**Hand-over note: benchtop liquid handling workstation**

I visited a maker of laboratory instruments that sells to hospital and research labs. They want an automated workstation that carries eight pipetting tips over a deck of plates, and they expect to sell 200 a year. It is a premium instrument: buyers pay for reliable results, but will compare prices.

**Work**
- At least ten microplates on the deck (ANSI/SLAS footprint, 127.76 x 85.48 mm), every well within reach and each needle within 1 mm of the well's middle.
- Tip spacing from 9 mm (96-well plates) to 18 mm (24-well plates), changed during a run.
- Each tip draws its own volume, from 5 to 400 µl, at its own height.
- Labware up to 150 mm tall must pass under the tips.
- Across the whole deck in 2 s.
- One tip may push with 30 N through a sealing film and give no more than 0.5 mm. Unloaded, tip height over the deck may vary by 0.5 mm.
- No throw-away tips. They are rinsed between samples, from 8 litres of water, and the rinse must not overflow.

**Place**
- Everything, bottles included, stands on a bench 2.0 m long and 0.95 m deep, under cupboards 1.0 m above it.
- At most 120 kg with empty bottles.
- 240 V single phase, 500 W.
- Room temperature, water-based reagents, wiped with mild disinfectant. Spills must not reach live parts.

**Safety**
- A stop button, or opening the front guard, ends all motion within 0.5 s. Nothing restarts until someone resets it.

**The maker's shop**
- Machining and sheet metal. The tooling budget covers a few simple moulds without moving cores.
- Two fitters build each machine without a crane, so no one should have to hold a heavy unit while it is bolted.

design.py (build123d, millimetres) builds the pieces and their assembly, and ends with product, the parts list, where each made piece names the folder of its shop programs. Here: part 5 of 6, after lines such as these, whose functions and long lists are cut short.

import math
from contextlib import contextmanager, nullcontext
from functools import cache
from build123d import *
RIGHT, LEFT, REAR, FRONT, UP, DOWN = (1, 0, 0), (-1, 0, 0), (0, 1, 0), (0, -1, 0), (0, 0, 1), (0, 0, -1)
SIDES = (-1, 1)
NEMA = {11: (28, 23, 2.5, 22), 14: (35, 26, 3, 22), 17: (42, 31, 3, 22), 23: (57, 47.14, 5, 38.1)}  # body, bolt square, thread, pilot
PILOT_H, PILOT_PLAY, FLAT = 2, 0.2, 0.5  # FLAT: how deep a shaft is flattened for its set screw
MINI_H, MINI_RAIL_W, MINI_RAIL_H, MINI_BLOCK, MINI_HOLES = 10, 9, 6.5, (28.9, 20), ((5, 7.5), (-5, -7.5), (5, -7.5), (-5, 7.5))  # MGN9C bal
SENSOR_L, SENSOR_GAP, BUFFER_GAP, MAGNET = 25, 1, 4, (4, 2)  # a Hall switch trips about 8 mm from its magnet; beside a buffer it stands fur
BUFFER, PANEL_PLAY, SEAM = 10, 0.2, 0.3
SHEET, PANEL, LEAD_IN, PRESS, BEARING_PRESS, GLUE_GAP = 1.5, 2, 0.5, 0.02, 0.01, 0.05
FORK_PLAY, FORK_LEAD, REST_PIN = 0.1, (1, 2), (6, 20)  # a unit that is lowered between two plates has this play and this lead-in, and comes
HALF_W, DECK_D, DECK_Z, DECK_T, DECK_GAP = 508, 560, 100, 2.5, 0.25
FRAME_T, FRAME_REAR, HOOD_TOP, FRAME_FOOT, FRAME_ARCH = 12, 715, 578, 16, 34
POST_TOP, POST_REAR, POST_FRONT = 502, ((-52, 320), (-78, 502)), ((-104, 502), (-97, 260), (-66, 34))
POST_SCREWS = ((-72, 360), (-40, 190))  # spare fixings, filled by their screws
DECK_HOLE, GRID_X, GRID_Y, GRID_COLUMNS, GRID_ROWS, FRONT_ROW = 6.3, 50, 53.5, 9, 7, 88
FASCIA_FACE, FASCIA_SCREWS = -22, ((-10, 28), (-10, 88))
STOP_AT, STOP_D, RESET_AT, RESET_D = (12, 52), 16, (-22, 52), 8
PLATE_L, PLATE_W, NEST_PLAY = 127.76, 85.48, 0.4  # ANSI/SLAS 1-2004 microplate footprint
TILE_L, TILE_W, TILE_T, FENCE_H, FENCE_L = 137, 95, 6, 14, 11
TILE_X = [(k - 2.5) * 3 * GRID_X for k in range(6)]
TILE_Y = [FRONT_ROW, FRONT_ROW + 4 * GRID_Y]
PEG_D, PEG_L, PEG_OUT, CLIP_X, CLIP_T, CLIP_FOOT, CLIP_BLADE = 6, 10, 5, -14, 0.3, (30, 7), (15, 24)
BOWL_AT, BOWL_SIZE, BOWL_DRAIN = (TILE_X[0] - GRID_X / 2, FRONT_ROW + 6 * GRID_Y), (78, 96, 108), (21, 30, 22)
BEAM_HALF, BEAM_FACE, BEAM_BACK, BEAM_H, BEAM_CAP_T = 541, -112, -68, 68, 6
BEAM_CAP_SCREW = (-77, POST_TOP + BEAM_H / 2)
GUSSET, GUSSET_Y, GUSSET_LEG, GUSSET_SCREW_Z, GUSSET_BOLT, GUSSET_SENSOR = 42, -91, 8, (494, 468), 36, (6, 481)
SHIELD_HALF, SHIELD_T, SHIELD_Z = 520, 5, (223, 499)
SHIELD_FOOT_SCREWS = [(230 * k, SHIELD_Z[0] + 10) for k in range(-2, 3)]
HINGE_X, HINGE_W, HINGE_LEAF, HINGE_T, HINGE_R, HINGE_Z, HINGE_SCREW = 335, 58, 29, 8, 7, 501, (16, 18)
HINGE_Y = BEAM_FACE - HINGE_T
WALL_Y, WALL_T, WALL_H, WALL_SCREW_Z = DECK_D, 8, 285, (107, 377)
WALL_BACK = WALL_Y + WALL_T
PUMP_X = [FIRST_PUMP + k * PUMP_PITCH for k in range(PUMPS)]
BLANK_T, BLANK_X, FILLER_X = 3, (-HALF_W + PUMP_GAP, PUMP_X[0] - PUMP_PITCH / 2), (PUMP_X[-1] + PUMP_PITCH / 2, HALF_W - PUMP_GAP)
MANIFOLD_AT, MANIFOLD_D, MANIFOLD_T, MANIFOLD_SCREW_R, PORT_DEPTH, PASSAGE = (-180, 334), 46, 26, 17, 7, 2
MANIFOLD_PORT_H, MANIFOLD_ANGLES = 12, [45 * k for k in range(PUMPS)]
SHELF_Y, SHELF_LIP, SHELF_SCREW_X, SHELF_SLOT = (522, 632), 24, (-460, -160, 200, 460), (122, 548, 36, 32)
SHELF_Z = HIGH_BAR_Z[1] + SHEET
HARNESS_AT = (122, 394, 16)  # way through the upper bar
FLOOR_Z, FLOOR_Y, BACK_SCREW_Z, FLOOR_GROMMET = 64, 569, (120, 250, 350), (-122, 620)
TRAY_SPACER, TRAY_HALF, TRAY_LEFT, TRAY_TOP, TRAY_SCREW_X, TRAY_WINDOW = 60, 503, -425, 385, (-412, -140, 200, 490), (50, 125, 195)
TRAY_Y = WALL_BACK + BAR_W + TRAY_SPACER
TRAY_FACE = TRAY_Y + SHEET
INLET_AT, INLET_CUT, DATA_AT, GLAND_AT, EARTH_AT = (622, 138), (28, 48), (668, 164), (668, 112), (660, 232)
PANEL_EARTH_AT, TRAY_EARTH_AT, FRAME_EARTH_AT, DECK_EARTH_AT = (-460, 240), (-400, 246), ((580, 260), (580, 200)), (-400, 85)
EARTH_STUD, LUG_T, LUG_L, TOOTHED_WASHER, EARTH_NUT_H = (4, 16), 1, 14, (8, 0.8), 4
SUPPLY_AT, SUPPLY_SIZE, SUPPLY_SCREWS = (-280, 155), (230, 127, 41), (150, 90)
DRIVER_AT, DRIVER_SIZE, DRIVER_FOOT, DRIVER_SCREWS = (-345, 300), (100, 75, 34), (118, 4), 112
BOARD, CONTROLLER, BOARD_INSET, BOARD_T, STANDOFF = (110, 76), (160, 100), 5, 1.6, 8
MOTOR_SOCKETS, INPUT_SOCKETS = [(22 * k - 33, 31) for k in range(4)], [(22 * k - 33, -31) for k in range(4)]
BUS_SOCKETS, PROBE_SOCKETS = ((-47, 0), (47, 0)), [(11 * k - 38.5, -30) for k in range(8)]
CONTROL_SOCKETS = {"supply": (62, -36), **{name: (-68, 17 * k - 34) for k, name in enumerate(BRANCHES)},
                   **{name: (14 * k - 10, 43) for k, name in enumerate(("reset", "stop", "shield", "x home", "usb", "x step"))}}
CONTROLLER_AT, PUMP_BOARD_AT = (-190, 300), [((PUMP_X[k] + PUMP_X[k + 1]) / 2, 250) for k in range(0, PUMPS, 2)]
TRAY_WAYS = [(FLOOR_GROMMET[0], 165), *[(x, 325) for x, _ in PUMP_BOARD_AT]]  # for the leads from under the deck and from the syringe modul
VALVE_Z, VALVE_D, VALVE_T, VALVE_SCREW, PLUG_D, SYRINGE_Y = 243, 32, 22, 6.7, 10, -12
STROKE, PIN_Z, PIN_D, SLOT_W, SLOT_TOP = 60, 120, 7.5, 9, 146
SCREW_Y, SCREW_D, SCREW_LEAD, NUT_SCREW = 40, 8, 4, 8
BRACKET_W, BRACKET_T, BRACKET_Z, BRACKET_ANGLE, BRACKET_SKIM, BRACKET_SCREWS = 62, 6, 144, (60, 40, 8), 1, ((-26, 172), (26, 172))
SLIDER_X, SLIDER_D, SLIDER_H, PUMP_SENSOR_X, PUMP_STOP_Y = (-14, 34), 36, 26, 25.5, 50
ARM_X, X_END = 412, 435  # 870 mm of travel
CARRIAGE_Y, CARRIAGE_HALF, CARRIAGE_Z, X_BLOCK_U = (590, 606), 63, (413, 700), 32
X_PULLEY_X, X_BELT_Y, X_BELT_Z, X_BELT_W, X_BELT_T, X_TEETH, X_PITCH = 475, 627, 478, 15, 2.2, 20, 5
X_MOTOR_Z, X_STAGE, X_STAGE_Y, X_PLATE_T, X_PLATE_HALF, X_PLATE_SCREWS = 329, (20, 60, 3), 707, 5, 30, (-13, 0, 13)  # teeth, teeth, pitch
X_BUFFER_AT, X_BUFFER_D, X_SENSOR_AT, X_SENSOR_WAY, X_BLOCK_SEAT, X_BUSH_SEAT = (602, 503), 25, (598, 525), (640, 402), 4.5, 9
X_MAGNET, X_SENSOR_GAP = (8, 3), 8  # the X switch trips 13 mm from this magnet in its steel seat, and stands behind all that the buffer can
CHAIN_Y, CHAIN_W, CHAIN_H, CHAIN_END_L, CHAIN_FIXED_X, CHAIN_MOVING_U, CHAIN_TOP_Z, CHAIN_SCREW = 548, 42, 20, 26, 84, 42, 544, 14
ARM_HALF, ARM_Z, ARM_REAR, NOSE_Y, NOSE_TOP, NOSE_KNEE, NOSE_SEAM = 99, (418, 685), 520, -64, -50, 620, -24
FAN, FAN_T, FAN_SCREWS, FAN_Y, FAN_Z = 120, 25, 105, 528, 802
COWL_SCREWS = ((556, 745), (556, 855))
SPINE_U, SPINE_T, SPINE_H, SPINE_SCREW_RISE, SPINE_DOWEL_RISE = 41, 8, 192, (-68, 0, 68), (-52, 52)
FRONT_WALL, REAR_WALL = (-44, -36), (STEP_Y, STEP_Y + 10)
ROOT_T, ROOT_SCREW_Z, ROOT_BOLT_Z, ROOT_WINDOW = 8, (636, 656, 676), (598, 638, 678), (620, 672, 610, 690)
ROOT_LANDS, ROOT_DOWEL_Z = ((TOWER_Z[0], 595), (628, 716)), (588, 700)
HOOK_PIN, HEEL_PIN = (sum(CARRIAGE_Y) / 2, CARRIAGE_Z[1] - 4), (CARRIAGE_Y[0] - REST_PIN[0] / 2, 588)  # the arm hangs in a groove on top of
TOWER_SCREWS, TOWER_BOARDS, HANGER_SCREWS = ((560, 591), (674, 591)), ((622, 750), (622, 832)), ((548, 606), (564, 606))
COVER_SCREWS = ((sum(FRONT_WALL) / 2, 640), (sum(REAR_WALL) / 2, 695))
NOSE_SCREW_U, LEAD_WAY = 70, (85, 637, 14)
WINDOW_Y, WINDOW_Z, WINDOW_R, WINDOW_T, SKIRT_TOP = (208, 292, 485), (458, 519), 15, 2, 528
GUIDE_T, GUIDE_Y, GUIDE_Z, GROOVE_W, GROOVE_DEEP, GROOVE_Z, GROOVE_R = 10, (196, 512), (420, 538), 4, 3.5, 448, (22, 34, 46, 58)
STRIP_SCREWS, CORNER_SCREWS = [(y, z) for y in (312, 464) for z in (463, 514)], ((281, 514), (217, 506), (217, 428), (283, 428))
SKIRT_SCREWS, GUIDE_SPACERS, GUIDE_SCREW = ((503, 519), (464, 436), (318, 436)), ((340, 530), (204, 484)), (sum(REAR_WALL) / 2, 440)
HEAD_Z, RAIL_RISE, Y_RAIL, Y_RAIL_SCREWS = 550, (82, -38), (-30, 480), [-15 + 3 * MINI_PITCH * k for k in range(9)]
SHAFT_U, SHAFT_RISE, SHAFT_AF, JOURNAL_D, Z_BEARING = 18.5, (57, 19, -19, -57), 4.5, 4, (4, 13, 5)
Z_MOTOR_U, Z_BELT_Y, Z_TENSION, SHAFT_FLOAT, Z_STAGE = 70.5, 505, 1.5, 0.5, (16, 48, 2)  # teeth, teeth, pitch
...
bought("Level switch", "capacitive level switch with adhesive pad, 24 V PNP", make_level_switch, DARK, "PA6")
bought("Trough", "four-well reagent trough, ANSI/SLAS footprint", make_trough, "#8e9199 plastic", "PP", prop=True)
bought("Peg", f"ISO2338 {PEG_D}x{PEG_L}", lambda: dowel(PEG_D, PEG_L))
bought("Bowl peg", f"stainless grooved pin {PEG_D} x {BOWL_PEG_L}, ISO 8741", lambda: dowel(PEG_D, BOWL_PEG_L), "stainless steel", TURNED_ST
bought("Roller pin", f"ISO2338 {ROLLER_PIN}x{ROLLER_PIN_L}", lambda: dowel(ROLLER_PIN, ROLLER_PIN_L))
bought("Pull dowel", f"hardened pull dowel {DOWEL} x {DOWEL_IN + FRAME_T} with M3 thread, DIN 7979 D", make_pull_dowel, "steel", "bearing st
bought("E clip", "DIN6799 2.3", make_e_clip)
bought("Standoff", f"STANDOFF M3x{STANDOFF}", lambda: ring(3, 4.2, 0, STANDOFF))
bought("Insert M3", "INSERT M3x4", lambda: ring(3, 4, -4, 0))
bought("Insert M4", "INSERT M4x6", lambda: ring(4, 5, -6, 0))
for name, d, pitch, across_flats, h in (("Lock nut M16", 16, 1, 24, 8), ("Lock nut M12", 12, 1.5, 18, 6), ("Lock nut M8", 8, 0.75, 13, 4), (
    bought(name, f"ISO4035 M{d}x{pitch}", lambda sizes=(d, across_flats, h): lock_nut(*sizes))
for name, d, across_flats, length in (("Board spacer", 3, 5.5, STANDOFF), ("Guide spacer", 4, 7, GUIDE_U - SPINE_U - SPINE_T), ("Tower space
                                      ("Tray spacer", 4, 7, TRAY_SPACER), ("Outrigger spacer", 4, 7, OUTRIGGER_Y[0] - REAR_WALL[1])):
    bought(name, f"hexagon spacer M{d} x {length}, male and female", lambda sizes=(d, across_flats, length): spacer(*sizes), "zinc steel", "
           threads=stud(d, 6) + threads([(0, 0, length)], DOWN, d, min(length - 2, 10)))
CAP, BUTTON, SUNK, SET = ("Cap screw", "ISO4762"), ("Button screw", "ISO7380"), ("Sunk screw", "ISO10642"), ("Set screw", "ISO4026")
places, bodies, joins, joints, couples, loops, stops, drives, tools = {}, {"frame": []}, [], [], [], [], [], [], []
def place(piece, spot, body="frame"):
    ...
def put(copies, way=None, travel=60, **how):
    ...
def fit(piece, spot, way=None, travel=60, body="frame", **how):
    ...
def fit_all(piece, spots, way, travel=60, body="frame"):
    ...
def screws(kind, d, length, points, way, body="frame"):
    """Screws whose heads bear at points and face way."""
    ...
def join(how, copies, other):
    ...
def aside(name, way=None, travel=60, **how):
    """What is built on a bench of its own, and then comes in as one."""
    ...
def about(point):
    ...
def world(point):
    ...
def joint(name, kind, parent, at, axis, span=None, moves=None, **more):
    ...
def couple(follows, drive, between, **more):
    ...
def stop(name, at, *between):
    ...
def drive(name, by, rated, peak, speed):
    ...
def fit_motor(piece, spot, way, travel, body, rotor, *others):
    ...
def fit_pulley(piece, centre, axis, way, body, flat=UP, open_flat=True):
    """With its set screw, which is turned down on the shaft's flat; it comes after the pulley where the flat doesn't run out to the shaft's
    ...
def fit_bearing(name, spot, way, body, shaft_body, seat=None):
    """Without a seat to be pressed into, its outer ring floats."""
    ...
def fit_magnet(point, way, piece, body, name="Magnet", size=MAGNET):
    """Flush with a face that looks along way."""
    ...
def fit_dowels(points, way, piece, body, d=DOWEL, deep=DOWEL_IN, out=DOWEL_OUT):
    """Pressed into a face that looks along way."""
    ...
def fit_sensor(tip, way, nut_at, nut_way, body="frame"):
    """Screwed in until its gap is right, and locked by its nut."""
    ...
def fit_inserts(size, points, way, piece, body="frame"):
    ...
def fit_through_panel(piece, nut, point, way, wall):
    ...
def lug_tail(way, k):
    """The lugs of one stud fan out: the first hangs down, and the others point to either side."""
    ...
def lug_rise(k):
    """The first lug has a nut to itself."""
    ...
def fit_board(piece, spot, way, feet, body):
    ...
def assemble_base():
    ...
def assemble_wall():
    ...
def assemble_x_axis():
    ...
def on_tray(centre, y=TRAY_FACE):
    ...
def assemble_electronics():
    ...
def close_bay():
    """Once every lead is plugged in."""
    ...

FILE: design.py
def lifts(level):
    """All tips at one height: so many millimetres below their top."""
    return {f"z{n}": DROP[n - 1] - level for n in range(1, TIPS + 1)}


def tip_side(n):
    return 1 if n % 2 else -1


def tip_y(n):
    return HEAD_Y - (n - 1) * TIP_PITCH


def shaft_z(n):
    return HEAD_Z + SHAFT_RISE[(n - 1) // 2]


def cage_body(n):
    return "head" if n == 1 else f"cage {n}"


def block_top(n):
    return HEAD_Z - CAGE_H / 2 - DROP[n - 1]


def pinion_turn(n):
    """The way that one tooth points, so that it stands in a gap of its rack."""
    lift = (block_top(n) - RACK_GRIP + RACK_FIRST - shaft_z(n)) % (math.pi * MODULE)
    return -tip_side(n) * math.cos(lift / PINION_R), 0, math.sin(lift / PINION_R)


PANTOGRAPHS = ((1, SHORT_RISE, "Span link", "End link"), (LONG_STEP, LONG_RISE, "Long link", "Long end link"))


def assemble_channel(n):
    """Two blocks go on their rails, and the empty cage is screwed to them there; then come rack, pinion and tip."""
    side, y, top, body, lift = tip_side(n), tip_y(n), block_top(n), cage_body(n), f"z{n}"
    outward, inward, high = (side, 0, 0), (-side, 0, 0), 1 if (n - 1) // 2 % 2 == 0 else -1
    turn, name = Rot(0, 0, 90 - 90 * side), "Drive cage" if n == 1 else "High cage" if high == side else "Low cage"
    fit_all("Y long block" if n == 1 else "Y block", [on((side * RAIL_U, y + sum(CAGES[name][1]) / 2, HEAD_Z + high * rise), inward) for rise in RAIL_RISE], FRONT, 500, body)
    cage_copy = fit(name, Pos(0, y, HEAD_Z) * Rot(0, 90 - 90 * side, 0), inward, 40, body)
    screws(CAP, 3, 10, [(side * CAGE_SEAT_U, y + dy, HEAD_Z + side * z) for dy, z in cage_screws(name)], inward, body)
    fit_all("Pivot pin", [on((0, y + PIVOT_Y, HEAD_Z + rise), outward) for step, rise, *_ in PANTOGRAPHS if (n - 1) % step == 0], inward, 15, body)
    rack = fit("Rack", Pos(0, y, top - RACK_GRIP) * turn, UP, 480, lift)
    pinion = fit("Pinion", on((side * SHAFT_U, y, shaft_z(n)), REAR, pinion_turn(n)), FRONT, 25, f"pinion {n}")
    join("press", [fit("Pinion bush", on((side * SHAFT_U, y + CAGE_Y[0], shaft_z(n)), REAR), FRONT, 15, body)], cage_copy)
    cap = fit("Rack cap", Pos(0, y, top - RACK_GRIP + RACK_L) * turn, UP, 20, lift)
    screws(CAP, 3, 16, [(side * sum(RACK_U) / 2, y, top - RACK_GRIP + RACK_L + RACK_CAP[2] - 4)], UP, lift)
    with aside(f"tip block {n}", DOWN, 40):
        tip_block = fit("Tip block", Pos(0, y, top) * turn, body=lift)
        fit("Tip seal", (0, y, top - BLOCK_H + SEAL_FLOOR - (TIP_SEAL[1] - SEAL_SQUEEZE) / 2), DOWN, 15, lift)
        # The line is one length from valve to needle; beyond the block it is drawn among the cables
        fit("Tip line", Pos(0, y, top) * turn, body=lift, in_place="threaded")
        with aside(f"tip {n}", DOWN, 20):
            adapter = fit("Tip adapter", (0, y, top - BLOCK_H), body=lift)
            needle = fit("Needle", (0, y, top - BLOCK_H - ADAPTER_L), DOWN, 70, lift)
            join("weld", [needle], adapter)  # by laser
            fit("Probe tag", Pos(0, y, top - BLOCK_H) * turn, UP, 20, lift)
    screws(BUTTON, 3, 12, [(side * BLOCK_U[1], y, top - RACK_GRIP + z) for z in RACK_SCREW_Z], outward, lift)
    joint(lift, "slide", body, (side * sum(RACK_U) / 2, y, HEAD_Z), UP, (DROP[n - 1] - Z_TRAVEL, DROP[n - 1]))
    joint(f"pinion {n}", "hinge", body, (side * SHAFT_U, y, shaft_z(n)), REAR)
    couple(f"pinion {n}", lift, [pinion, rack], ratio=side * math.degrees(1 / PINION_R))
    stop(lift, DROP[n - 1], tip_block, cage_copy)
    stop(lift, DROP[n - 1] - Z_TRAVEL, cap, cage_copy)
    tools.append({"on": needle, "at": world((0, y, top - BLOCK_H - ADAPTER_L - NEEDLE_OUT)), "payload_kg": 0.01})
    return cage_copy, pinion


def assemble_spine(side):
    inward = (-side, 0, 0)
    spine = fit("Spine plate", Pos(side * SPINE_MID, 0, HEAD_Z) * Rot(0, 90 - 90 * side, 0), body="arm")
    for y, way in ((FRONT_WALL[1], FRONT), (REAR_WALL[0], REAR)):
        fit_dowels([(side * SPINE_MID, y, HEAD_Z + rise) for rise in SPINE_DOWEL_RISE], way, spine, "arm")
    fit_all("Y rail", [on((side * RAIL_U, sum(Y_RAIL) / 2, HEAD_Z + rise), inward) for rise in RAILS], inward, 20, "arm")
    screws(CAP, 3, 8, [(side * (RAIL_U - MINI_RAIL_H + 3.5), y, HEAD_Z + rise) for y in Y_RAIL_SCREWS for rise in RAILS], inward, "arm")
    if side < 0:
        with aside("chain tray", LEFT, 20):
            fit("Chain tray", (0, 0, 0), body="arm")
            fit("Y chain end", on((Y_CHAIN_U, Y_CHAIN_FIXED_Y, Y_CHAIN_FLOOR + Y_CHAIN_END[2] / 2), UP, REAR), UP, 20, "arm")
            screws(BUTTON, 3, 8, at_z(Y_CHAIN_FLOOR - SHEET, y_chain_screws()), DOWN, "arm")
        screws(BUTTON, 4, 8, at_x(-SPINE_U - SPINE_T - SHEET, y_tray_screws()), LEFT, "arm")
    return {n: assemble_channel(n) for n in range(1, TIPS + 1) if tip_side(n) == side}


def assemble_pantograph(step, level, middle_link, end_link):
    """Links in two layers keep the cages that they join, so many apart, evenly spaced."""
    cages, half, name = range(1, TIPS + 1, step), step * TIP_PITCH / 2, middle_link.lower()
    rise = math.sqrt((step * LINK_ARM) ** 2 - half ** 2)
    for s, layer in zip(SIDES, "ab"):
        for n in cages:
            toward = -1 if n == cages[-1] else 1
            centre = (s * LINK_STACK / 2, tip_y(n) + PIVOT_Y, HEAD_Z + level)
            fit(end_link if n in (1, cages[-1]) else middle_link, on(centre, RIGHT, (0, -toward * half, -toward * s * rise)), (s, 0, 0), 10, f"{name} {layer}{n}")
            joint(f"{name} {layer}{n}", "hinge", cage_body(n), (0, *centre[1:]), RIGHT)
    for n in cages[:-1]:
        for s, layer, other in ((1, "a", "b"), (-1, "b", "a")):
            at, body = (0, tip_y(n) + PIVOT_Y - half, HEAD_Z + level + s * rise), f"{name} {layer}{n}"
            pin = fit("Link pin", on(at, RIGHT), LEFT, 10, body)
            join("snap", [fit("E clip", on(along(at, RIGHT, LINK_STACK + 0.02), RIGHT, (0, 0, -s)), (0, 0, s), 10, body)], pin)
            loops.append({"between": [body, f"{name} {other}{n + step}"], "at": world(at), "axis": list(RIGHT)})


def assemble_span():
    with about((0, HEAD_Y, 0)):
        with aside("head bridge", UP, 60):
            bridge = fit("Head bridge", (0, CAGE_Y[1], 0), body="head")
            fit_magnet((Y_SENSOR_U, SPAN_FACE, SPAN_Z), REAR, bridge, "head")
            join("press", [fit("Cable bush", on((Y_CHAIN_U, SPAN_FACE, SPAN_Z), REAR), REAR, 10, "head")], bridge)
            with aside("Y belt clamp", FRONT, 20):
                clamp = fit("Y belt clamp", (0, CAGE_Y[1], 0), body="head")
                fit_inserts(3, at_y(CAGE_Y[1], y_clamp_screws()), REAR, clamp, "head")
            screws(CAP, 3, 10, at_y(SPAN_FACE, y_clamp_screws()), REAR, "head")
            fit("Y chain end", on((Y_CHAIN_U, CAGE_Y[1] - Y_CHAIN_END[0] / 2, SPAN_Z), UP, REAR), FRONT, 20, "head")
            screws(CAP, 3, 12, at_y(SPAN_FACE, bridge_chain_screws()), REAR, "head")
        screws(CAP, 3, 20, at_y(SPAN_FACE, bridge_screws(1)), REAR, "head")
        nut = place("Span nut", on((SPAN_U, SPAN_NUT_Y, SPAN_Z), REAR), cage_body(TIPS))
        unit = fit_motor("Span motor", on((SPAN_U, SPAN_FACE, SPAN_Z), FRONT), REAR, 250, "head", "span screw", nut)
        screws(CAP, 2.5, 10, at_y(CAGE_Y[1], span_motor_screws()), FRONT, "head")
        fit("Nut plate", (0, SPAN_NUT_Y, 0), FRONT, 100, cage_body(TIPS))
        screws(CAP, 3, 20, at_y(SPAN_NUT_Y - BRIDGE_T, bridge_screws(-1)), FRONT, cage_body(TIPS))
        screws(CAP, 2.5, 10, at_y(SPAN_NUT_Y - BRIDGE_T, span_nut_screws()), FRONT, cage_body(TIPS))
        joint("span screw", "hinge", "head", (SPAN_U, SPAN_FACE, SPAN_Z), REAR)
    couple("span screw", "span", [unit[1], nut], ratio=360 / SPAN_LEAD, unit=True)
    stop("span", SPAN_TRAVEL, nut, unit[1])  # at the other end the cages meet; the first index pulse from there is the span's home
    drive("span", unit, 35, 60, 80)
    return bridge, clamp

def assemble_root(side):
    inner, outer, outward, inward = side * CARRIAGE_HALF, side * (CARRIAGE_HALF + ROOT_T), (side, 0, 0), (-side, 0, 0)
    plate = fit("Root plate", (side * ROOT_MID, 0, 0), body="arm")
    fit_dowels([(side * ROOT_MID, REAR_WALL[1], z) for z in ROOT_DOWEL_Z], FRONT, plate, "arm")
    fit_dowels(at_x(inner, (HOOK_PIN, HEEL_PIN)), inward, plate, "arm", REST_PIN[0], ROOT_T, REST_PIN[1] - ROOT_T)
    fit_all("Tower spacer", [on(p, outward) for p in at_x(outer, TOWER_SCREWS)], outward, 15, "arm")
    for piece, centre in zip(("Drive board", "Drive board" if side > 0 else "Level board"), TOWER_BOARDS):
        fit_all("Board spacer", [on(p, inward) for p in at_x(inner, board_screws(centre))], inward, 15, "arm")
        fit_board(piece, on((inner - side * STANDOFF, *centre), inward), inward, at_x(inner - side * STANDOFF, board_screws(centre)), "arm")
    if side > 0:
        with aside("chain hanger", LEFT, 20):
            fit("Chain hanger", (0, 0, 0), body="arm")
            fit("Chain end", (CHAIN_MOVING_U, CHAIN_Y, CHAIN_TOP_Z), DOWN, 20, "arm")
            screws(BUTTON, 3, 8, at_z(CHAIN_TOP_Z + CHAIN_H / 2 + PANEL, chain_screws(CHAIN_MOVING_U)), UP, "arm")
        screws(BUTTON, 4, 8, at_x(inner - PANEL, HANGER_SCREWS), LEFT, "arm")
        unit = fit_motor("Y motor", on((inner, Y_MOTOR_Y, Y_BELT_Z), RIGHT, UP), LEFT, 40, "arm", "y motor")
        screws(BUTTON, 3, 12, at_x(outer, square(NEMA[17][1], (Y_MOTOR_Y, Y_BELT_Z))), RIGHT, "arm")
        drive("y", unit, 45, 70, 400)
        return fit_pulley("Y pulley", (Y_BELT_U, Y_MOTOR_Y, Y_BELT_Z), LEFT, RIGHT, "y motor")


def assemble_arm():
    tips, rear = range(1, TIPS + 1), REAR_WALL[1]
    bore = {n: (tip_side(n) * SHAFT_U, shaft_z(n)) for n in tips}
    with aside("head", FRONT, 60):
        with aside("right spine", RIGHT, 60):
            channels = assemble_spine(1)
        for n, stage in enumerate(PANTOGRAPHS, 1):
            with aside(f"pantograph {n}", LEFT, 20):
                assemble_pantograph(*stage)
        with aside("left spine", LEFT, 60):
            channels |= assemble_spine(-1)
        bridge, clamp = assemble_span()
        front_buffer = fit("Buffer bush", (SPINE_MID, Y_BUFFER_Y, SPINE_TOP), UP, 15, "arm")
        screws(CAP, 4, 16, [(SPINE_MID, Y_BUFFER_Y, SPINE_TOP + BUFFER)], UP, "arm")
    with aside("rear bulkhead", REAR, 60):
        bulkhead = fit("Rear bulkhead", (0, REAR_WALL[0], 0), body="arm")
        fit_dowels(at_y(rear, OUTRIGGER_DOWELS), REAR, bulkhead, "arm", deep=OUTRIGGER_DOWEL_L + rear - OUTRIGGER_Y[1], out=OUTRIGGER_Y[1] - rear)
        rings = {n: [fit_bearing("Z bearing", on(*at_y(REAR_WALL[0], [bore[n]]), REAR), FRONT, "arm", f"shaft {n}", bulkhead)] for n in tips}
        rear_buffer = fit("Y buffer", on((0, REAR_WALL[0], SPAN_Z), FRONT), FRONT, 15, "arm")
        fit_sensor((Y_SENSOR_U, REAR_WALL[0] - Y_BUFFER + Y_SENSOR_GAP, SPAN_Z), REAR, (Y_SENSOR_U, rear, SPAN_Z), REAR, "arm")
        motors = {}
        for n in tips:
            at = (tip_side(n) * Z_MOTOR_U, shaft_z(n))
            motors[n] = fit_motor("Z motor", on(*at_y(REAR_WALL[0], [at]), REAR, UP), FRONT, 40, "arm", f"z motor {n}")
            screws(BUTTON, 3, 14, at_y(rear, z_motor_screws(at)), REAR, "arm")
    screws(CAP, 4, 20, at_y(rear, SPINE_SCREWS), REAR, "arm")
    idler_at = (Y_BELT_U, Y_IDLER_Y, Y_BELT_Z)
    with aside("front bulkhead", FRONT, 50):
        bulkhead = fit("Front bulkhead", (0, FRONT_WALL[1], 0), body="arm")
        fit("Y buffer", on((0, FRONT_WALL[1], SPAN_Z), REAR), REAR, 15, "arm")
        fit("Idler post", (0, Y_IDLER_Y, Y_BELT_Z), REAR, 20, "arm")
        screws(BUTTON, 4, 16, at_y(FRONT_WALL[0], Y_POST_SCREWS), FRONT, "arm")
        idler, _ = put([place("Y idler", on(idler_at, RIGHT), "y idler"), place("Y idler core", on(idler_at, RIGHT), "arm")], RIGHT, 30)
        screws(CAP, 5, 25, [along(idler_at, RIGHT, 7.5)], RIGHT, "arm")
    screws(CAP, 4, 20, at_y(FRONT_WALL[0], SPINE_SCREWS), FRONT, "arm")
    shafts = {}
    for n in tips:
        side, z, shaft, rotor = tip_side(n), shaft_z(n), f"shaft {n}", f"z motor {n}"
        shafts[n] = fit("Z shaft", on(*at_y(SHAFT_Y[1], [bore[n]]), REAR, pinion_turn(n)), FRONT, 580, shaft)
        rings[n].append(fit_bearing("Z bearing", on(*at_y(FRONT_WALL[0], [bore[n]]), REAR), FRONT, "arm", shaft, bulkhead))
        large = fit_pulley("Z shaft pulley", (side * SHAFT_U, Z_BELT_Y, z), REAR, REAR, shaft, pinion_turn(n), open_flat=False)
        small = fit_pulley("Z motor pulley", (side * Z_MOTOR_U, Z_BELT_Y, z), REAR, REAR, rotor)
        z_belt = fit("Z belt", on((side * Z_MOTOR_U, Z_BELT_Y, z), REAR, (-side, 0, 0)), body="arm", in_place="wound")
        joint(shaft, "hinge", "arm", (side * SHAFT_U, REAR_WALL[0], z), REAR)
        joint(rotor, "hinge", "arm", (side * Z_MOTOR_U, REAR_WALL[0], z), REAR)
        couple(shaft, f"pinion {n}", [shafts[n], channels[n][1]], ratio=1)  # not gears: the pinion slides along the square shaft that turns it
        couple(rotor, shaft, [small, large], belt=z_belt)
        drive(f"z{n}", motors[n], 30, 70, 300)
    fit_all("Outrigger spacer", [on(p, REAR) for p in at_y(rear, OUTRIGGER_SCREWS)], REAR, 30, "arm")
    for n in tips:
        rings[n].append(fit_bearing("Z bearing", on(*at_y(OUTRIGGER_Y[1], [bore[n]]), FRONT), REAR, "arm", f"shaft {n}"))
        join("press", rings[n], shafts[n])
    fit("Outrigger", (0, OUTRIGGER_Y[1], 0), REAR, 20, "arm")
    screws(SUNK, 4, 12, at_y(OUTRIGGER_Y[1], OUTRIGGER_SCREWS), REAR, "arm")
    for side in SIDES:
        with aside(f"root {side}", REAR, 30):
            wheel = assemble_root(side)
    screws(CAP, 4, 20, at_y(REAR_WALL[0], ROOT_SCREWS), FRONT, "arm")
    y_belt = fit("Y belt", on(idler_at, RIGHT), body="arm", in_place="wound")
    fit("Nose cover", (0, 0, 0), FRONT, 60, "arm")
    for points, way in zip(nose_screws(), (DOWN, UP)):
        screws(BUTTON, 4, 8, points, way, "arm")
    # With the span fully open the nut plate meets its buffer 32 mm before the front end of this range
    joint("y", "slide", "arm", (RAIL_U, HEAD_Y, HEAD_Z + RAIL_RISE[0]), REAR, (Y_REAR - Y_TRAVEL - HEAD_Y, Y_REAR - HEAD_Y), "head")
    for n in tips[1:]:
        joint("span" if n == TIPS else cage_body(n), "slide", "head", (tip_side(n) * RAIL_U, tip_y(n), HEAD_Z), FRONT, (0, SPAN_TRAVEL) if n == TIPS else None, cage_body(n))
    joint("y motor", "hinge", "arm", (CARRIAGE_HALF, Y_MOTOR_Y, Y_BELT_Z), RIGHT)
    joint("y idler", "hinge", "arm", idler_at, RIGHT)
    couple("y motor", "y", [wheel, clamp], belt=y_belt, ratio=360 / (Y_TEETH * Y_PITCH))
    couple("y idler", "y motor", [idler, wheel], belt=y_belt)
    stop("y", Y_REAR - HEAD_Y, bridge, rear_buffer)
    stop("y", Y_REAR - Y_TRAVEL - HEAD_Y, bridge, front_buffer)


def assemble_arm_covers():
    for side, hand in zip(SIDES, ("Left", "Right")):
        outward, face = (side, 0, 0), side * ARM_HALF
        screws(CAP, 6, 20, [(side * (CARRIAGE_HALF + ROOT_T), sum(CARRIAGE_Y) / 2, z) for z in ROOT_BOLT_Z], outward, "arm")
        fit_all("Guide spacer", [on(p, outward) for p in at_x(side * (SPINE_U + SPINE_T), GUIDE_SPACERS)], outward, 15, "arm")
        fit(f"{hand} lead guide", (face, 0, 0), outward, 15, "arm")
        screws(SUNK, 4, 16, at_x(face, [*GUIDE_SPACERS, GUIDE_SCREW]), outward, "arm")
        for piece in ("Window strip", "Window corner"):
            fit(piece, (face + side * WINDOW_T / 2, 0, 0), outward, 15, "arm")
        screws(BUTTON, 3, 10, at_x(face + side * WINDOW_T, [*STRIP_SCREWS, *CORNER_SCREWS]), outward, "arm")
        fit(f"{hand} arm skirt", (face, 0, 0), outward, 110, "arm")
        screws(BUTTON, 3, 10, at_x(face + side * SHEET, SKIRT_SCREWS), outward, "arm")
        fit(f"{hand} arm cover", (face, 0, 0), outward, 80, "arm")
        screws(BUTTON, 4, 8, at_x(face + side * SHEET, COVER_SCREWS), outward, "arm")
    with aside("tower cowl", UP, 180):
        hood, fan = fit("Tower cowl", (0, 0, 0), body="arm"), square(FAN_SCREWS, (0, FAN_Z))[:2]
        fit_inserts(4, at_y(FAN_Y, fan), REAR, hood, "arm")
        fit("Fan", on((0, FAN_Y, FAN_Z), REAR), REAR, 60, "arm")
        screws(CAP, 4, 30, at_y(FAN_Y + FAN_T, fan), REAR, "arm")
    for side in SIDES:
        screws(BUTTON, 4, 10, at_x(side * (CARRIAGE_HALF + ROOT_T + FORK_GRIP), COWL_SCREWS), (side, 0, 0), "arm")
    fit("Tower cover", (0, 0, 0), REAR, 170, "arm")
    for side in SIDES:
        screws(BUTTON, 4, 8, at_x(side * (ARM_HALF + SHEET), TOWER_SCREWS), (side, 0, 0), "arm")


def assemble_front():
    for s in SIDES:
        outward, outer = (s, 0, 0), s * (HALF_W + FRAME_T)
        fit("Gusset", Pos(s * HALF_W, GUSSET_Y, POST_TOP) * Rot(0, 0, 90 - 90 * s), FRONT, 40)
        screws(BUTTON, 5, 20, [(outer, GUSSET_Y, z) for z in GUSSET_SCREW_Z], outward)
        screws(BUTTON, 4, 10, at_x(outer, POST_SCREWS), outward)
    fit_sensor(*at_y(BEAM_FACE + SHIELD_T + BUFFER_GAP, [SHIELD_TARGET]), REAR, *at_y(GUSSET_Y - FRAME_T / 2, [SHIELD_TARGET]), FRONT)
    fit("Front beam", (0, 0, 0), FRONT, 80)
    screws(CAP, 5, 16, [(s * (HALF_W - GUSSET_BOLT), GUSSET_Y, POST_TOP - GUSSET_LEG) for s in SIDES], DOWN)
    for s in SIDES:
        fit("Front cap", Pos(s * BEAM_HALF, 0, BEAM_CAP_SCREW[1]) * Rot(0, 90 - 90 * s, 0), (s, 0, 0), 20)
        screws(BUTTON, 4, 12, at_x(s * (BEAM_HALF + BEAM_CAP_T), [BEAM_CAP_SCREW]), (s, 0, 0))
    with aside("shield", FRONT, 60):
        shield = fit("Shield", (0, BEAM_FACE, 0), body="shield")
        fit_magnet(*at_y(BEAM_FACE + SHIELD_T, [SHIELD_TARGET]), REAR, shield, "shield")
        fit("Shield foot", (0, BEAM_FACE, 0), REAR, 60, "shield")
        screws(BUTTON, 3, 16, at_y(BEAM_FACE, SHIELD_FOOT_SCREWS), FRONT, "shield")
        fit_all("Nut M3", [on(p, REAR) for p in at_y(BEAM_FACE + 2 * SHIELD_T, SHIELD_FOOT_SCREWS)], REAR, 10, "shield")
        for s in SIDES:
            leaves = put([place("Hinge leaf", (s * HINGE_X, HINGE_Y, HINGE_Z)), place("Shield leaf", (s * HINGE_X, HINGE_Y, HINGE_Z), "shield")], FRONT, 20)
        screws(BUTTON, 4, 12, at_y(BEAM_FACE + SHIELD_T, hinge_screws(-1)), REAR, "shield")
    screws(SUNK, 4, 16, at_y(HINGE_Y, hinge_screws(1)), FRONT)
    joint("shield", "hinge", "frame", (0, HINGE_Y, HINGE_Z), LEFT, (0, 120), holds_by=leaves)  # two hinges of 4 N m hold its 6 N m


def assemble_labware():
    decks = {-1: "Left deck plate-1", 1: "Right deck plate-1"}
    for y in TILE_Y[::-1]:
        for x in TILE_X:
            with about((x, y, DECK_Z)), aside(f"tile at {x:g}, {y:g}", UP, 8):
                tile = fit("Tile", (0, 0, 0))
                join("press", fit_all("Peg", [(s * GRID_X, 0, -PEG_OUT) for s in SIDES], DOWN, 15), tile)
                fit("Tile clip", (CLIP_X, -TILE_W / 2, 0), FRONT, 15)
                screws(BUTTON, 3, 8, [(CLIP_X, -TILE_W / 2 - CLIP_T, TILE_T / 2)], FRONT)
            join("rests", [tile], decks[1 if x > 0 else -1])
    # Tiles and bowl lie on the deck by their weight, located by their pegs
    join("rests", [fit("Trough", (TILE_X[0], TILE_Y[1] + (NEST_W - PLATE_W) / 2, DECK_Z + TILE_T), UP, 30)], "Tile-1")
    with about((*BOWL_AT, DECK_Z)), aside("wash bowl", UP, 20):
        bowl = fit("Wash bowl", (0, 0, 0))
        join("press", fit_all("Bowl peg", [(s * GRID_X / 2, 0, -PEG_OUT) for s in SIDES], DOWN, 15), bowl)
        fit("Drain barb", on((-BOWL_SIZE[0] / 2, *BOWL_DRAIN[1:]), LEFT), LEFT, 15)
    join("rests", [bowl], decks[-1])


def assemble_wash_pump():
    chassis = fit("Wash chassis", (0, 0, 0))
    for s in SIDES:
        inward = (-s, 0, 0)
        join("press", fit_all("Clinch nut", [on((s * (WASH_HALF - SHEET - PANEL), y, WASH_SCREW_Z + 2), inward) for y in WASH_SCREW_Y], inward, 8), chassis)
    join("glue", fit_all("Rubber foot", at_z(WASH_Z[0], square(WASH_FEET, (0, WASH_D / 2))), DOWN, 15), chassis)
    for x in WASH_GLAND_X:
        fit_through_panel("Gland", "Lock nut M12", (x, WASH_D, WASH_GLAND_Z), REAR, PANEL)
    with about((0, WASH_D, 0)):
        with aside("bypass block", REAR, 30):
            bypass, y = fit("Bypass block", (0, 0, 0)), BYPASS_T / 2
            join("press", [fit(name, (x, y, CARTRIDGE_SEAT_Z), DOWN, 45) for name, x in CARTRIDGES.items()], bypass)
            fit_all("Port plug", [on((x, y, BYPASS_Z[0]), DOWN) for x in CARTRIDGES.values()], DOWN, 15)
            for s in SIDES:
                fit_all("Hose barb", [on((s * BYPASS_HALF, y, z), (s, 0, 0)) for z in (SUCTION_Z, PRESSURE_Z)], (s, 0, 0), 15)
        screws(CAP, 4, 30, at_y(BYPASS_T, BYPASS_SCREWS), REAR)
        fit_all("Nut M4", [on(p, FRONT) for p in at_y(-PANEL, BYPASS_SCREWS)], FRONT, 10)
    unit = fit_motor("Wash motor", on((0, PANEL, ROTOR_Z), FRONT, UP), REAR, 40, "frame", "wash")
    track = fit("Pump track", (0, 0, 0), FRONT)
    screws(SUNK, 4, 16, at_y(-TRACK_BACK, gearhead_screws()), FRONT)
    with about((0, -TRACK_BACK - ROTOR_GAP, ROTOR_Z)), aside("pump rotor", FRONT, 60):
        rotor = fit("Pump rotor", on((0, 0, 0), FRONT), body="wash")
        for k, at in enumerate(at_y(-ROTOR_T - ROLLER_PLAY, ROLLER_AT), 1):
            with aside(f"roller {k}", FRONT, 15):
                roller = fit("Pump roller", on(at, FRONT), body=f"roller {k}")
                rings = [fit_bearing("Roller bearing", on(along(at, FRONT, end), way), outward, f"roller {k}", "wash", roller) for end, way, outward in ((0, FRONT, REAR), (ROLLER_L, REAR, FRONT))]
                axle = fit("Roller pin", on((at[0], -1, at[2]), FRONT), FRONT, 50, "wash")
                join("press", [*rings, rotor], axle)
            joint(f"roller {k}", "hinge", "wash", along(at, FRONT, ROLLER_L / 2), FRONT)
        fit("Rotor disc", on((0, -ROTOR_H, 0), FRONT), FRONT, 15, "wash")
        screws(BUTTON, 4, 8, [(0, -ROTOR_H - DISC_T, 0)], FRONT, "wash")
    screws(SET, 4, 8, [(0, -TRACK_BACK - ROTOR_GAP - ROTOR_SET_Z, ROTOR_Z + WASH_SHAFT / 2 - FLAT + 8)], UP, "wash")
    join("clamp", [fit(name, (0, y, ROTOR_Z), in_place="threaded") for name, (_, y) in HOSES.items()], track)
    fit("Pump lid", (0, -TRACK_T, 0), FRONT, 20)
    screws(BUTTON, 4, 12, at_y(-TRACK_T - LID_T, LID_SCREWS), FRONT)
    with aside("wash cover", UP, 330):
        fit("Wash cover", (0, 0, 0))
        fit("Wash side", (WASH_HALF, 0, 0), RIGHT, 20)
        screws(BUTTON, 3, 8, at_x(WASH_HALF, [WASH_SIDE_SCREW]), RIGHT)
        fit("Nut M3", on((WASH_HALF - 2 * SHEET, *WASH_SIDE_SCREW), LEFT), LEFT, 10)
        fit("Wash cowl", (0, 0, 0), FRONT, 40)
        for s in SIDES:
            screws(BUTTON, 3, 10, at_x(s * WASH_HALF, WASH_COWL_SCREWS), (s, 0, 0))
            fit_all("Nut M3", [on(p, (-s, 0, 0)) for p in at_x(s * (WASH_HALF - SHEET - FORK_GRIP), WASH_COWL_SCREWS)], (-s, 0, 0), 10)
    for s in SIDES:
        screws(BUTTON, 3, 6, [(s * WASH_HALF, y, WASH_SCREW_Z + 2) for y in WASH_SCREW_Y], (s, 0, 0))
    joint("wash", "hinge", "frame", (0, 0, ROTOR_Z), FRONT)
    drive("wash", unit, 0.8, 2, 1800)


def assemble():
    assemble_base()
    assemble_wall()
    assemble_x_axis()
    assemble_electronics()
    assemble_labware()
    with about((ARM_X, 0, 0)):
        with aside("arm", UP, 800):
            assemble_arm()
        assemble_arm_covers()
    assemble_front()
    close_bay()
    with about(WASH_AT), aside("wash pump", LEFT, 100):
        assemble_wash_pump()
    with about((*BOTTLE_AT[1], 0)), aside("level stand", UP, 100):
        stand = fit("Level stand", (0, 0, 0))
        join("glue", [fit("Level switch", (0, 0, LEVEL_Z), LEFT, 40)], stand)
    for n, (x, y) in enumerate(BOTTLE_AT, 1):
        with aside(f"bottle {n}", UP, 400):
            fit("Bottle", (x, y, 0))
            fit("Bottle cap", (x, y, BOTTLE_H), UP, 70)

def copies(name):
    shape = shapes[name]()
    return [spot * shape for spot in places[name]]


# Cables and tubes, by their corners; three dots repeat a coordinate of the corner before

GREY, EARTH, BLUE_TUBE, AMBER = "#55575c rubber", "#7fa83a rubber", "#c5d2e6 plastic", "#d9b77c rubber"
CORES, GROOVE_U = ("#a02020 rubber", "black rubber"), ARM_HALF - 1.3
cables = []


def run(body, corners, r):
    """Straight runs, joined by bends of radius r."""
    points = [corners[0]]
    for corner in corners[1:]:
        points.append([last if v is ... else v for v, last in zip(corner, points[-1])])
    points = [Vector(world(p)) for p in points]
    legs = [b - a for a, b in zip(points, points[1:])]
    room = [leg.length * (0.5 if 0 < k < len(legs) - 1 else 0.95) for k, leg in enumerate(legs)]
    marks = [(points[0], legs[0])]
    for k, (corner, a, b) in enumerate(zip(points[1:], legs, legs[1:])):
        a, b, half = a.normalized(), b.normalized(), math.radians(a.get_angle(b) / 2)
        reach = min(r * math.tan(half), room[k], room[k + 1])
        middle = [(corner + (b - a).normalized() * reach * math.tan(half / 2), a + b)] if reach > 20 else []
        marks += [(corner - a * reach, a), *middle, (corner + b * reach, b)]
    marks.append((points[-1], legs[-1]))
    return [[body, [round(v, 2) for v in p], [round(v, 4) for v in way.normalized()]] for k, (p, way) in enumerate(marks) if k == 0 or (p - marks[k - 1][0]).length > 0.2]


def cable(d, finish, *stretches, r=None):
    """Each stretch is a body and its corners; between two bodies the cable hangs free."""
    cables.append({"d": d, "finish": finish, "through": [mark for body, *corners in stretches for mark in run(body, corners, r or BEND * d)]})


def plug(board_spot, socket_at, stand):
    """The last two corners of a lead: over its socket, and in it."""
    return [tuple((board_spot * Pos(*socket_at, h)).position) for h in (stand, PLUG_H)]


def rear_plug(centre, socket_at, y=LOOM_Y):
    face = TRAY_Y + STANDOFF
    return plug(on_tray(centre, face), socket_at, y - face)


def through_tray(way, lane, tier, y=LOOM_Y):
    """From the front of the bay, through one of the tray's grommets."""
    return [(..., BAY_Y, ...), (way[0] + lane, ..., way[1] + tier), (..., y, ...)]


def pin(socket_at, k, pitch=PIN_PITCH):
    """So many pitches from the middle of a JST socket."""
    return socket_at[0] + k * pitch, socket_at[1]


def control_plug(name, y=LOOM_Y, k=0):
    return rear_plug(CONTROLLER_AT, pin(CONTROL_SOCKETS[name], k, RESET_PIN_PITCH if name == "reset" else PIN_PITCH), y)


def tower_plug(side, level, socket_at, u=22):
    face = CARRIAGE_HALF - STANDOFF
    return plug(on((side * face, *TOWER_BOARDS[level]), (-side, 0, 0)), socket_at, face - u)


def chain_loop(y, lift=0):
    """Along the shelf and round the bend of the X chain; the upper run is free."""
    low, high = SHELF_Z + CHAIN_H / 2 + lift, CHAIN_TOP_Z - lift
    r = (high - low) / 2
    return [["frame", [CHAIN_LOOP_X + x, y, round(low + r + z, 2)], way] for x, z, way in ((0, -r, LEFT), (-r, 0, UP), (0, r, RIGHT))]


def y_chain_loop(u, lift=0):
    """Round the bend of the Y chain, from its free upper run down to the tray."""
    r = Y_CHAIN_R + lift
    return [["arm", world((u, Y_LOOP_Y + y, SPAN_Z - Y_CHAIN_R + z)), way] for y, z, way in ((0, r, FRONT), (-r, 0, DOWN), (0, -r, REAR))]


def through_chain(d, finish, lane, lift, before, after, *beyond):
    """From the frame, up through the shelf and along the X chain into the arm."""
    y, start, end = CHAIN_Y + lane, CHAIN_FIXED_X - CHAIN_END_L / 2, CHAIN_MOVING_U - CHAIN_END_L / 2
    marks = run("frame", [*before, (..., ..., SHELF_Z + CHAIN_H / 2 + lift), (start, ..., ...)], BEND * d) + chain_loop(y, lift)
    with about((ARM_X, 0, 0)):
        marks += run("arm", [(end, y, CHAIN_TOP_Z - lift), *after], BEND * d)
    cables.append({"d": d, "finish": finish, "through": marks + [mark for stretch in beyond for mark in stretch]})


def terminal(centre, size, rise, y=LOOM_Y):
    """The last two corners of a lead to the supply or the X driver."""
    x, z = centre[0] - size[0] / 2 + 6, centre[1] + rise
    return [(x, y, z), (x, TRAY_FACE + size[2] - 14, z)]


def lug(point, way, k=0, tail=None):
    """The first two corners of an earth lead: on the tail of a stud's lug, and straight out from it."""
    foot = along(point, way, lug_rise(k) + LUG_T + MOTOR_LEAD_D / 2)
    return [along(foot, tail or lug_tail(way, k), LUG_L + more) for more in (-2, 14)]


def wire_supply():
    inlet, supply, driver = 48 - HALF_W, (SUPPLY_AT, SUPPLY_SIZE), (DRIVER_AT, DRIVER_SIZE)
    cable(POWER_D, "black rubber", ("frame", (inlet, INLET_AT[0], INLET_AT[1] - 14), (TRAY_LEFT - 13, ..., ...), (..., LOOM_Y, SUPPLY_AT[1] - 20), *terminal(*supply, -20)))
    incoming, to_tray, to_frame = (lug((PANEL - HALF_W, *EARTH_AT), RIGHT, k) for k in range(3))
    on_the_tray, to_supply, to_panel = (lug(*at_y(TRAY_FACE, [TRAY_EARTH_AT]), REAR, k) for k in range(3))
    on_the_panel, on_the_deck = lug(*at_y(FRAME_REAR, [PANEL_EARTH_AT]), FRONT), lug(*at_y(WALL_BACK, [DECK_EARTH_AT]), REAR, tail=LEFT)
    on_the_frame, to_deck = (lug(point, RIGHT) for point in at_x(-HALF_W, FRAME_EARTH_AT))
    for corners in ([(inlet, INLET_AT[0], INLET_AT[1] + 14), (inlet + 20, ..., ...), (..., *incoming[1][1:]), *incoming[::-1]],
                    [*to_tray, (-470, ..., 215), (-440, 660, ...), *on_the_tray[::-1]],
                    [*to_panel, (-440, 665, 150), (-455, LOOM_Y + 8, ...), *on_the_panel[::-1]],  # long enough to set the panel down
                    [*terminal(*supply, 54)[::-1], (-370, ..., TRAY_EARTH_AT[1]), *to_supply[::-1]],
                    [*to_frame, (-496, 605, 226), *on_the_frame[::-1]],
                    [*to_deck, (-494, 597, 140), (..., ..., DECK_EARTH_AT[1]), *on_the_deck[::-1]]):
        cable(MOTOR_LEAD_D, EARTH, ("frame", *corners))
    for s, finish in zip(SIDES, CORES):
        cable(FEED_D, finish, ("frame", *terminal(*supply, 35 - 5 * s)[::-1], *control_plug("supply", k=-s)))
    cable(POWER_D, "#a02020 rubber", ("frame", *terminal(*driver, -26, LOOM_Y + 7)[::-1], *control_plug("x power", LOOM_Y + 7)))
    cable(MOTOR_LEAD_D, GREY, ("frame", *terminal(*driver, 26)[::-1], *control_plug("x step")))
    cable(POWER_D, "black rubber", ("frame", (-X_PULLEY_X, 625, X_MOTOR_Z - NEMA[23][0] / 2), (..., ..., 275), (-445, LOOM_Y, ...), *terminal(*driver, 0)))
    cable(MOTOR_LEAD_D, GREY, ("frame", (18 - HALF_W, *DATA_AT), (-465, ..., ...), (-425, LOOM_Y - 12, 245), (-280, ..., ...), *control_plug("usb", LOOM_Y - 12)))
    cable(SIGNAL_D, "black rubber", ("frame", (-X_END - CARRIAGE_HALF - X_SENSOR_GAP - SENSOR_L, *X_SENSOR_AT), (-540, ..., ...), (..., X_SENSOR_WAY[0], 500), (..., *X_SENSOR_WAY), (-260, ..., ...),
                                     (-230, LOOM_Y, 380), *control_plug("x home")))
    for name, (x, z), d, lane, tier in (("stop", STOP_AT, STOP_D, -1.6, -2.6), ("reset", RESET_AT, RESET_D, 1.6, 2.6)):
        for s, finish in zip(SIDES, CORES):
            dx, dz = polar(d / 2 - 1, 45 * s - 90)
            cable(CORE_D, finish, ("frame", (x + dx, FASCIA_FACE + 19, z + dz), (..., ..., FLOOR_RUN_Z - 4), (..., 60, ...), *up_through_floor(name, lane + s * PIN_PITCH / 2, tier, s / 2)))
    x, z = SHIELD_TARGET
    cable(SIGNAL_D, "#dfe1e6 rubber", ("frame", (x, BEAM_FACE + SHIELD_T + BUFFER_GAP + SENSOR_L, z), (..., -69, ...), (HALF_W - 2, -74, 440), (..., -70, 300), (..., -32, DECK_Z), (..., ..., 12), (..., 40, ...),
                                       (..., 80, FLOOR_RUN_Z), *up_through_floor("shield", 3.2, -1)))
    gland, motor_end = (WASH_AT[0], WASH_AT[1] + WASH_D, WASH_GLAND_Z), WASH_AT[1] + PANEL + 110
    cable(POWER_D, "black rubber", ("frame", (WASH_AT[0], motor_end, ROTOR_Z), (..., motor_end + 40, ...), (..., motor_end + 90, WASH_GLAND_Z), along(gland, REAR, 45), (-560, 275, 12), (-540, 310, 3), (..., 600, ...),
                                    (-570, *GLAND_AT), (-470, ..., ...), (-430, LOOM_Y, 82), (-150, ..., ...), *control_plug("wash")))
    x, y = BOTTLE_AT[1]
    # The level switch's lead joins the motor's cable inside the wash pump
    cable(MOTOR_LEAD_D, GREY, ("frame", (x + BOTTLE_D / 2 + LEVEL_GAP + LEVEL_SWITCH[0] / 2, y, LEVEL_Z - LEVEL_SWITCH[2] / 2), (..., ..., 4), (..., 290, ...), (WASH_AT[0] + WASH_GLAND_X[1], 248, ...),
                                    (..., ..., WASH_GLAND_Z), (..., 186, ...), (WASH_AT[0] + 5, 170, ...)))


def up_through_floor(name, lane, tier, k=0):
    x, y = FLOOR_GROMMET
    return [(x + lane, 100 if name != "shield" else 520, FLOOR_RUN_Z - tier), (..., y + tier, ...), (..., ..., TRAY_WAYS[0][1] + tier), (..., LOOM_Y - 10 + tier, ...), *control_plug(name, LOOM_Y - 10 + tier, k)]


def wire_pumps():
    for n, (first, second) in enumerate((PUMP_BOARD_AT[:2], PUMP_BOARD_AT[2:]), 1):
        y = LOOM_Y + 7 * (n - 1)
        cable(POWER_D, GREY, ("frame", *control_plug(f"pump bus {n}", y)[::-1], *rear_plug(first, BUS_SOCKETS[1], y)))
        cable(POWER_D, GREY, ("frame", *rear_plug(first, BUS_SOCKETS[0])[::-1], *rear_plug(second, BUS_SOCKETS[1])))
    for k, x in enumerate(PUMP_X):
        centre, way, lane, slot, motor_y = PUMP_BOARD_AT[k // 2], TRAY_WAYS[1 + k // 2], 7 * SIDES[k % 2], 2 - 2 * (k % 2), WALL_Y + SCREW_Y
        leads = ((MOTOR_LEAD_D, MOTOR_SOCKETS[slot], [(x, motor_y + NEMA[17][0] / 2, DECK_Z + BRACKET_Z + 20)]),
                 (SIGNAL_D, INPUT_SOCKETS[slot], [(x + PUMP_SENSOR_X, motor_y, DECK_Z + PIN_Z + SLIDER_H / 2 + SENSOR_GAP + SENSOR_L), (..., ..., 275)]),
                 (SIGNAL_D, INPUT_SOCKETS[slot + 1], [(x, WALL_BACK + 46, DECK_Z + VALVE_Z - 6)]),
                 (MOTOR_LEAD_D, MOTOR_SOCKETS[slot + 1], [(x, WALL_BACK + 46, DECK_Z + VALVE_Z)]))
        for j, (d, socket_at, start) in enumerate(leads):
            y = LOOM_Y - 20 + 4 * j
            cable(d, GREY if d == SIGNAL_D else "black rubber", ("frame", *start, *through_tray(way, lane, 6 * j - 9, y), *rear_plug(centre, socket_at, y)))


def into_tower(side, k):
    """Through the rear bulkhead, along the root plate and in through its window."""
    du, dz = polar(4, 40 * k)
    return [(side * (LEAD_WAY[0] + du), ..., LEAD_WAY[1] + dz), (..., 634 + 3 * k, ...), (side * 22, ..., ...), (..., ..., CARRIAGE_Z[1] - 20), (side * 22, TOWER_BOARDS[0][0], CARRIAGE_Z[1] + 4)]

def wire_arm():
    bus_y, (hole_x, hole_z, _) = 7, HARNESS_AT
    through_chain(POWER_D, GREY, bus_y, 0, [*control_plug("arm bus")[::-1], (-100, ..., hole_z), (hole_x, ..., ...), (..., BAY_Y, ...), (..., CHAIN_Y + bus_y, hole_z - 3)],
                  [(ARM_LOOM_U + 3, ..., ...), (..., CHAIN_Y - 4, 620), (..., 660, ...), (22, ..., ...), *tower_plug(1, 0, BUS_SOCKETS[1])])
    with about((ARM_X, 0, 0)):
        for a, b in (((1, 0, 0), (-1, 0, 0)), ((-1, 0, 1), (1, 1, 1)), ((1, 1, 0), (-1, 1, 0))):
            cable(POWER_D, GREY, ("arm", *tower_plug(*a[:2], BUS_SOCKETS[a[2]], 30)[::-1], *tower_plug(*b[:2], BUS_SOCKETS[b[2]], 30)))
        for n in range(1, TIPS + 1):
            side, k, back = tip_side(n), (n - 1) // 2, REAR_WALL[0] - 34
            for j, (d, finish, sockets) in enumerate(((MOTOR_LEAD_D, "black rubber", MOTOR_SOCKETS), (SIGNAL_D, GREY, INPUT_SOCKETS))):
                cable(d, finish, ("arm", (side * (Z_MOTOR_U + 12 - 4 * k), back, shaft_z(n) - 6 * j), (..., back - 14 - 4 * j, ...), *into_tower(side, k + 4 * j), *tower_plug(side, 0, sockets[k])))
        moving, fixed = HEAD_Y + CAGE_Y[1] - Y_CHAIN_END[0], Y_CHAIN_FIXED_Y - Y_CHAIN_END[0] / 2
        for s, d, finish, socket_at, way in ((1, MOTOR_LEAD_D, "black rubber", MOTOR_SOCKETS[1], (0, 0)), (-1, SIGNAL_D, GREY, INPUT_SOCKETS[1], polar(4, 320))):
            lift, u = 1.6 * s, Y_CHAIN_U + s * Y_CHAIN_SCREW
            start = run("head", [(SPAN_U - NEMA[11][0] / 2, HEAD_Y + SPAN_FACE + 6.5, SPAN_Z + lift), (Y_CHAIN_U, ..., ...), (..., moving, ...)], BEND * d)
            end = run("arm", [(Y_CHAIN_U, fixed, SPAN_Z - 2 * Y_CHAIN_R - lift), (..., 320, ...), (-LEAD_WAY[0] - way[0], 410, LEAD_WAY[1] + way[1]), (..., 628 + s * 2, ...), (-10, ..., ...),
                              *tower_plug(1, 1, socket_at, 5)], BEND * d)
            cables.append({"d": d, "finish": finish, "through": start + y_chain_loop(Y_CHAIN_U, lift) + end})
            cables.append({"d": 6, "finish": DARK, "through": [["head", world((u, moving, SPAN_Z)), FRONT], *y_chain_loop(u), ["arm", world((u, fixed, SPAN_Z - 2 * Y_CHAIN_R)), REAR]]})
        cable(MOTOR_LEAD_D, "black rubber", ("arm", (CARRIAGE_HALF - 40, Y_MOTOR_Y, Y_BELT_Z), (10, ..., ...), (..., 575, 715), *tower_plug(1, 1, MOTOR_SOCKETS[0], 10)))
        cable(SIGNAL_D, GREY, ("arm", (Y_SENSOR_U, REAR_WALL[0] - Y_BUFFER + Y_SENSOR_GAP + SENSOR_L, SPAN_Z), (..., 510, ...), (..., ..., 700), (16, 575, 715), *tower_plug(1, 1, INPUT_SOCKETS[0], 16)))
        for s, finish in zip(SIDES, CORES):
            cable(CORE_D, finish, ("arm", (30 + s * PIN_PITCH, FAN_Y + FAN_T, FAN_Z + FAN / 2 - 3), (..., 575, ...), *tower_plug(1, 1, pin(INPUT_SOCKETS[3], s), 30 + s * PIN_PITCH)))
    for lane in SIDES:
        y, low = CHAIN_Y + lane * (CHAIN_W - CHAIN_H) / 2, SHELF_Z + CHAIN_H / 2
        cables.append({"d": CHAIN_H - 1, "finish": DARK, "through": [["frame", [CHAIN_FIXED_X - CHAIN_END_L / 2, y, low], LEFT], *chain_loop(y), ["arm", [ARM_X + CHAIN_MOVING_U - CHAIN_END_L / 2, y, CHAIN_TOP_Z], RIGHT]]})


def lead_to_tip(n, offset, end):
    """Down a groove of the lead guide, then in a hanging loop to the tip block."""
    side, r = tip_side(n), GROOVE_R[(n - 1) // 2]
    u, y, z = side * GROOVE_U, WINDOW_Y[1] - r + offset, GROOVE_Z + r - offset
    with about((ARM_X, 0, 0)):
        loop = ["arm", world((side * (HANGING[0] + r / 2), (y + tip_y(n)) / 2 - 30, HANGING[1])), DOWN]
        return run("arm", [(u, GUIDE_Y[1] - 8, z), (..., y, ...), (..., ..., GUIDE_Z[0] - 6)], r - offset) + [loop] + run(f"z{n}", [along(end, (side, 0, 0), 30), end], 1)


def into_groove(n, offset):
    side, r = tip_side(n), GROOVE_R[(n - 1) // 2]
    return [(..., ..., GROOVE_Z + r - offset), (side * GROOVE_U, ..., ...), (..., GUIDE_Y[1] - 4, ...)]


def plumb_channels():
    valve_z, reach, face = DECK_Z + VALVE_Z, VALVE_STUB + 8, WALL_BACK - BLANK_T - MANIFOLD_PORT_H
    for n, x in enumerate(PUMP_X, 1):
        k, side, angle = n - 1, tip_side(n), MANIFOLD_ANGLES[n - 1]
        spoke = lambda r, degrees, y: (MANIFOLD_AT[0] + polar(r, degrees)[0], y, MANIFOLD_AT[1] + polar(r, degrees)[1])
        round_about = [spoke(50 + k / 2, a, TUBE_Y - 10 - k) for a in range(angle - 45, 89, -45)]
        cable(TUBE_D, BLUE_TUBE, ("frame", spoke(MANIFOLD_D / 2 + FITTING_L, angle, face), spoke(48, angle, face), *round_about, (MANIFOLD_AT[0] + 40, TUBE_Y - 18 + k, TUBE_RUN_Z - 4),
                                  (x - reach - 10, ..., ...), (x - reach, TUBE_Y, valve_z), (x - VALVE_STUB, ..., ...)), r=20)
        lane, lift, slot_x = -2 - 2.2 * (k // 2), side * 1.5, SHELF_SLOT[0] + side * 4
        across = [(..., ARM_CROSS_Y, ...), (-45, ..., ...)] if side < 0 else []
        down = [(66 + 3 * (k // 2), ..., ...), *across, (side * (66 + 3 * (k // 2)), ARM_DROP_Y, ...), *into_groove(n, -0.9)]
        through_chain(TUBE_D, BLUE_TUBE, lane, lift, [(x + VALVE_STUB, TUBE_Y, valve_z), (x + reach, ..., ...), (..., CHAIN_Y + lane, TUBE_RUN_Z + side * 2), (slot_x, ..., ...)], down,
                      lead_to_tip(n, -0.9, (side * (BLOCK_U[1] + LINE_OUT), tip_y(n), block_top(n) + LINE_Z)))
        with about((ARM_X, 0, 0)):
            marks = run("arm", [*tower_plug(-1, 1, PROBE_SOCKETS[k], 14)[::-1], (-2 * k, 572, 720), (..., ..., 630), (side * (36 + k), ..., 600), (..., ARM_DROP_Y, ...), *into_groove(n, 1)], 5)
        cables.append({"d": PROBE_LEAD_D, "finish": "#e8e8ee plastic", "through": marks + lead_to_tip(n, 1, (side * (TAG_L - 2), tip_y(n), block_top(n) - BLOCK_H - PROBE_LEAD_D / 2))})


def plumb_wash():
    """The narrow hose of the wash pump feeds the manifold from the first bottle, both ways through the bypass block; the wide one empties the bowl into the second."""
    ports = [[(x + s * CAP_PORT_X, y, BOTTLE_H + CAP_PORT_H) for s in SIDES] for x, y in BOTTLE_AT]
    flank, behind = WASH_AT[0] - WASH_HALF - HOSE_D, WASH_AT[1] + WASH_D + 36
    bypass = lambda side, z: (WASH_AT[0] + side * (BYPASS_HALF + BARB_L), WASH_AT[1] + WASH_D + BYPASS_T / 2, z)

    def from_pump(hose, side, level, rear):
        d, y = HOSES[hose]
        return [(WASH_AT[0] + side * (TRACK_R - d / 2), WASH_AT[1] + y, HOSE_TOP), (..., WASH_AT[1] + y - 5, HOSE_TOP + 4 * d), (flank - 20, ..., ...), (..., 40, level), (flank, 100, ...), (..., rear, ...)]

    barb = (MANIFOLD_AT[0], WALL_BACK - BLANK_T - MANIFOLD_T - BARB_L, MANIFOLD_AT[1])
    drain = (BOWL_AT[0] - BOWL_SIZE[0] / 2 - BARB_L, BOWL_AT[1] + BOWL_DRAIN[1], DECK_Z + BOWL_DRAIN[2])
    for side, z in zip(SIDES, (SUCTION_Z, PRESSURE_Z)):
        cable(HOSE_D, AMBER, ("frame", *from_pump("Pump hose", side, z, bypass(-1, z)[1]), bypass(-1, z)))
    cable(HOSE_D, AMBER, ("frame", bypass(1, SUCTION_Z), (-674, ..., ...), (..., behind - 12, 190), (-780, behind + 4, ...), (..., ..., 420), (-930, 270, 405), (ports[0][1][0] + 10, ports[0][1][1], 465), ports[0][1]), r=45)
    riser = [(-590, 560, 200), (-600, 540, 400), (-500, 510, 400)]
    cable(HOSE_D, AMBER, ("frame", bypass(1, PRESSURE_Z), (-531, ..., ...), (..., 300, 20), (..., 500, ...), *riser, (-310, ..., 395),
                          (barb[0] - 50, barb[1] - 35, barb[2] + 5), (barb[0], barb[1] - 35, barb[2]), barb))
    cable(WRAP_D, DARK, ("frame", *riser), r=BEND * HOSE_D)
    cable(DRAIN_D, AMBER, ("frame", *from_pump("Drain hose", -1, 115, behind), (-531, ..., drain[2]), (..., drain[1], ...), drain))
    cable(DRAIN_D, AMBER, ("frame", *from_pump("Drain hose", 1, 85, behind + 12), (-795, ..., 200), (..., ..., 440), (ports[1][1][0], ports[1][1][1], 440), ports[1][1]), r=35)
    cable(HOSE_D, AMBER, ("frame", (*ports[0][1][:2], BOTTLE_H), (..., ..., 8)))  # dip tube
    cable(3, BLUE_TUBE, ("frame", ports[0][0], (..., ..., 490), (-930, 340, 535), (ports[1][0][0], ports[1][0][1], 480), ports[1][0]), r=90)
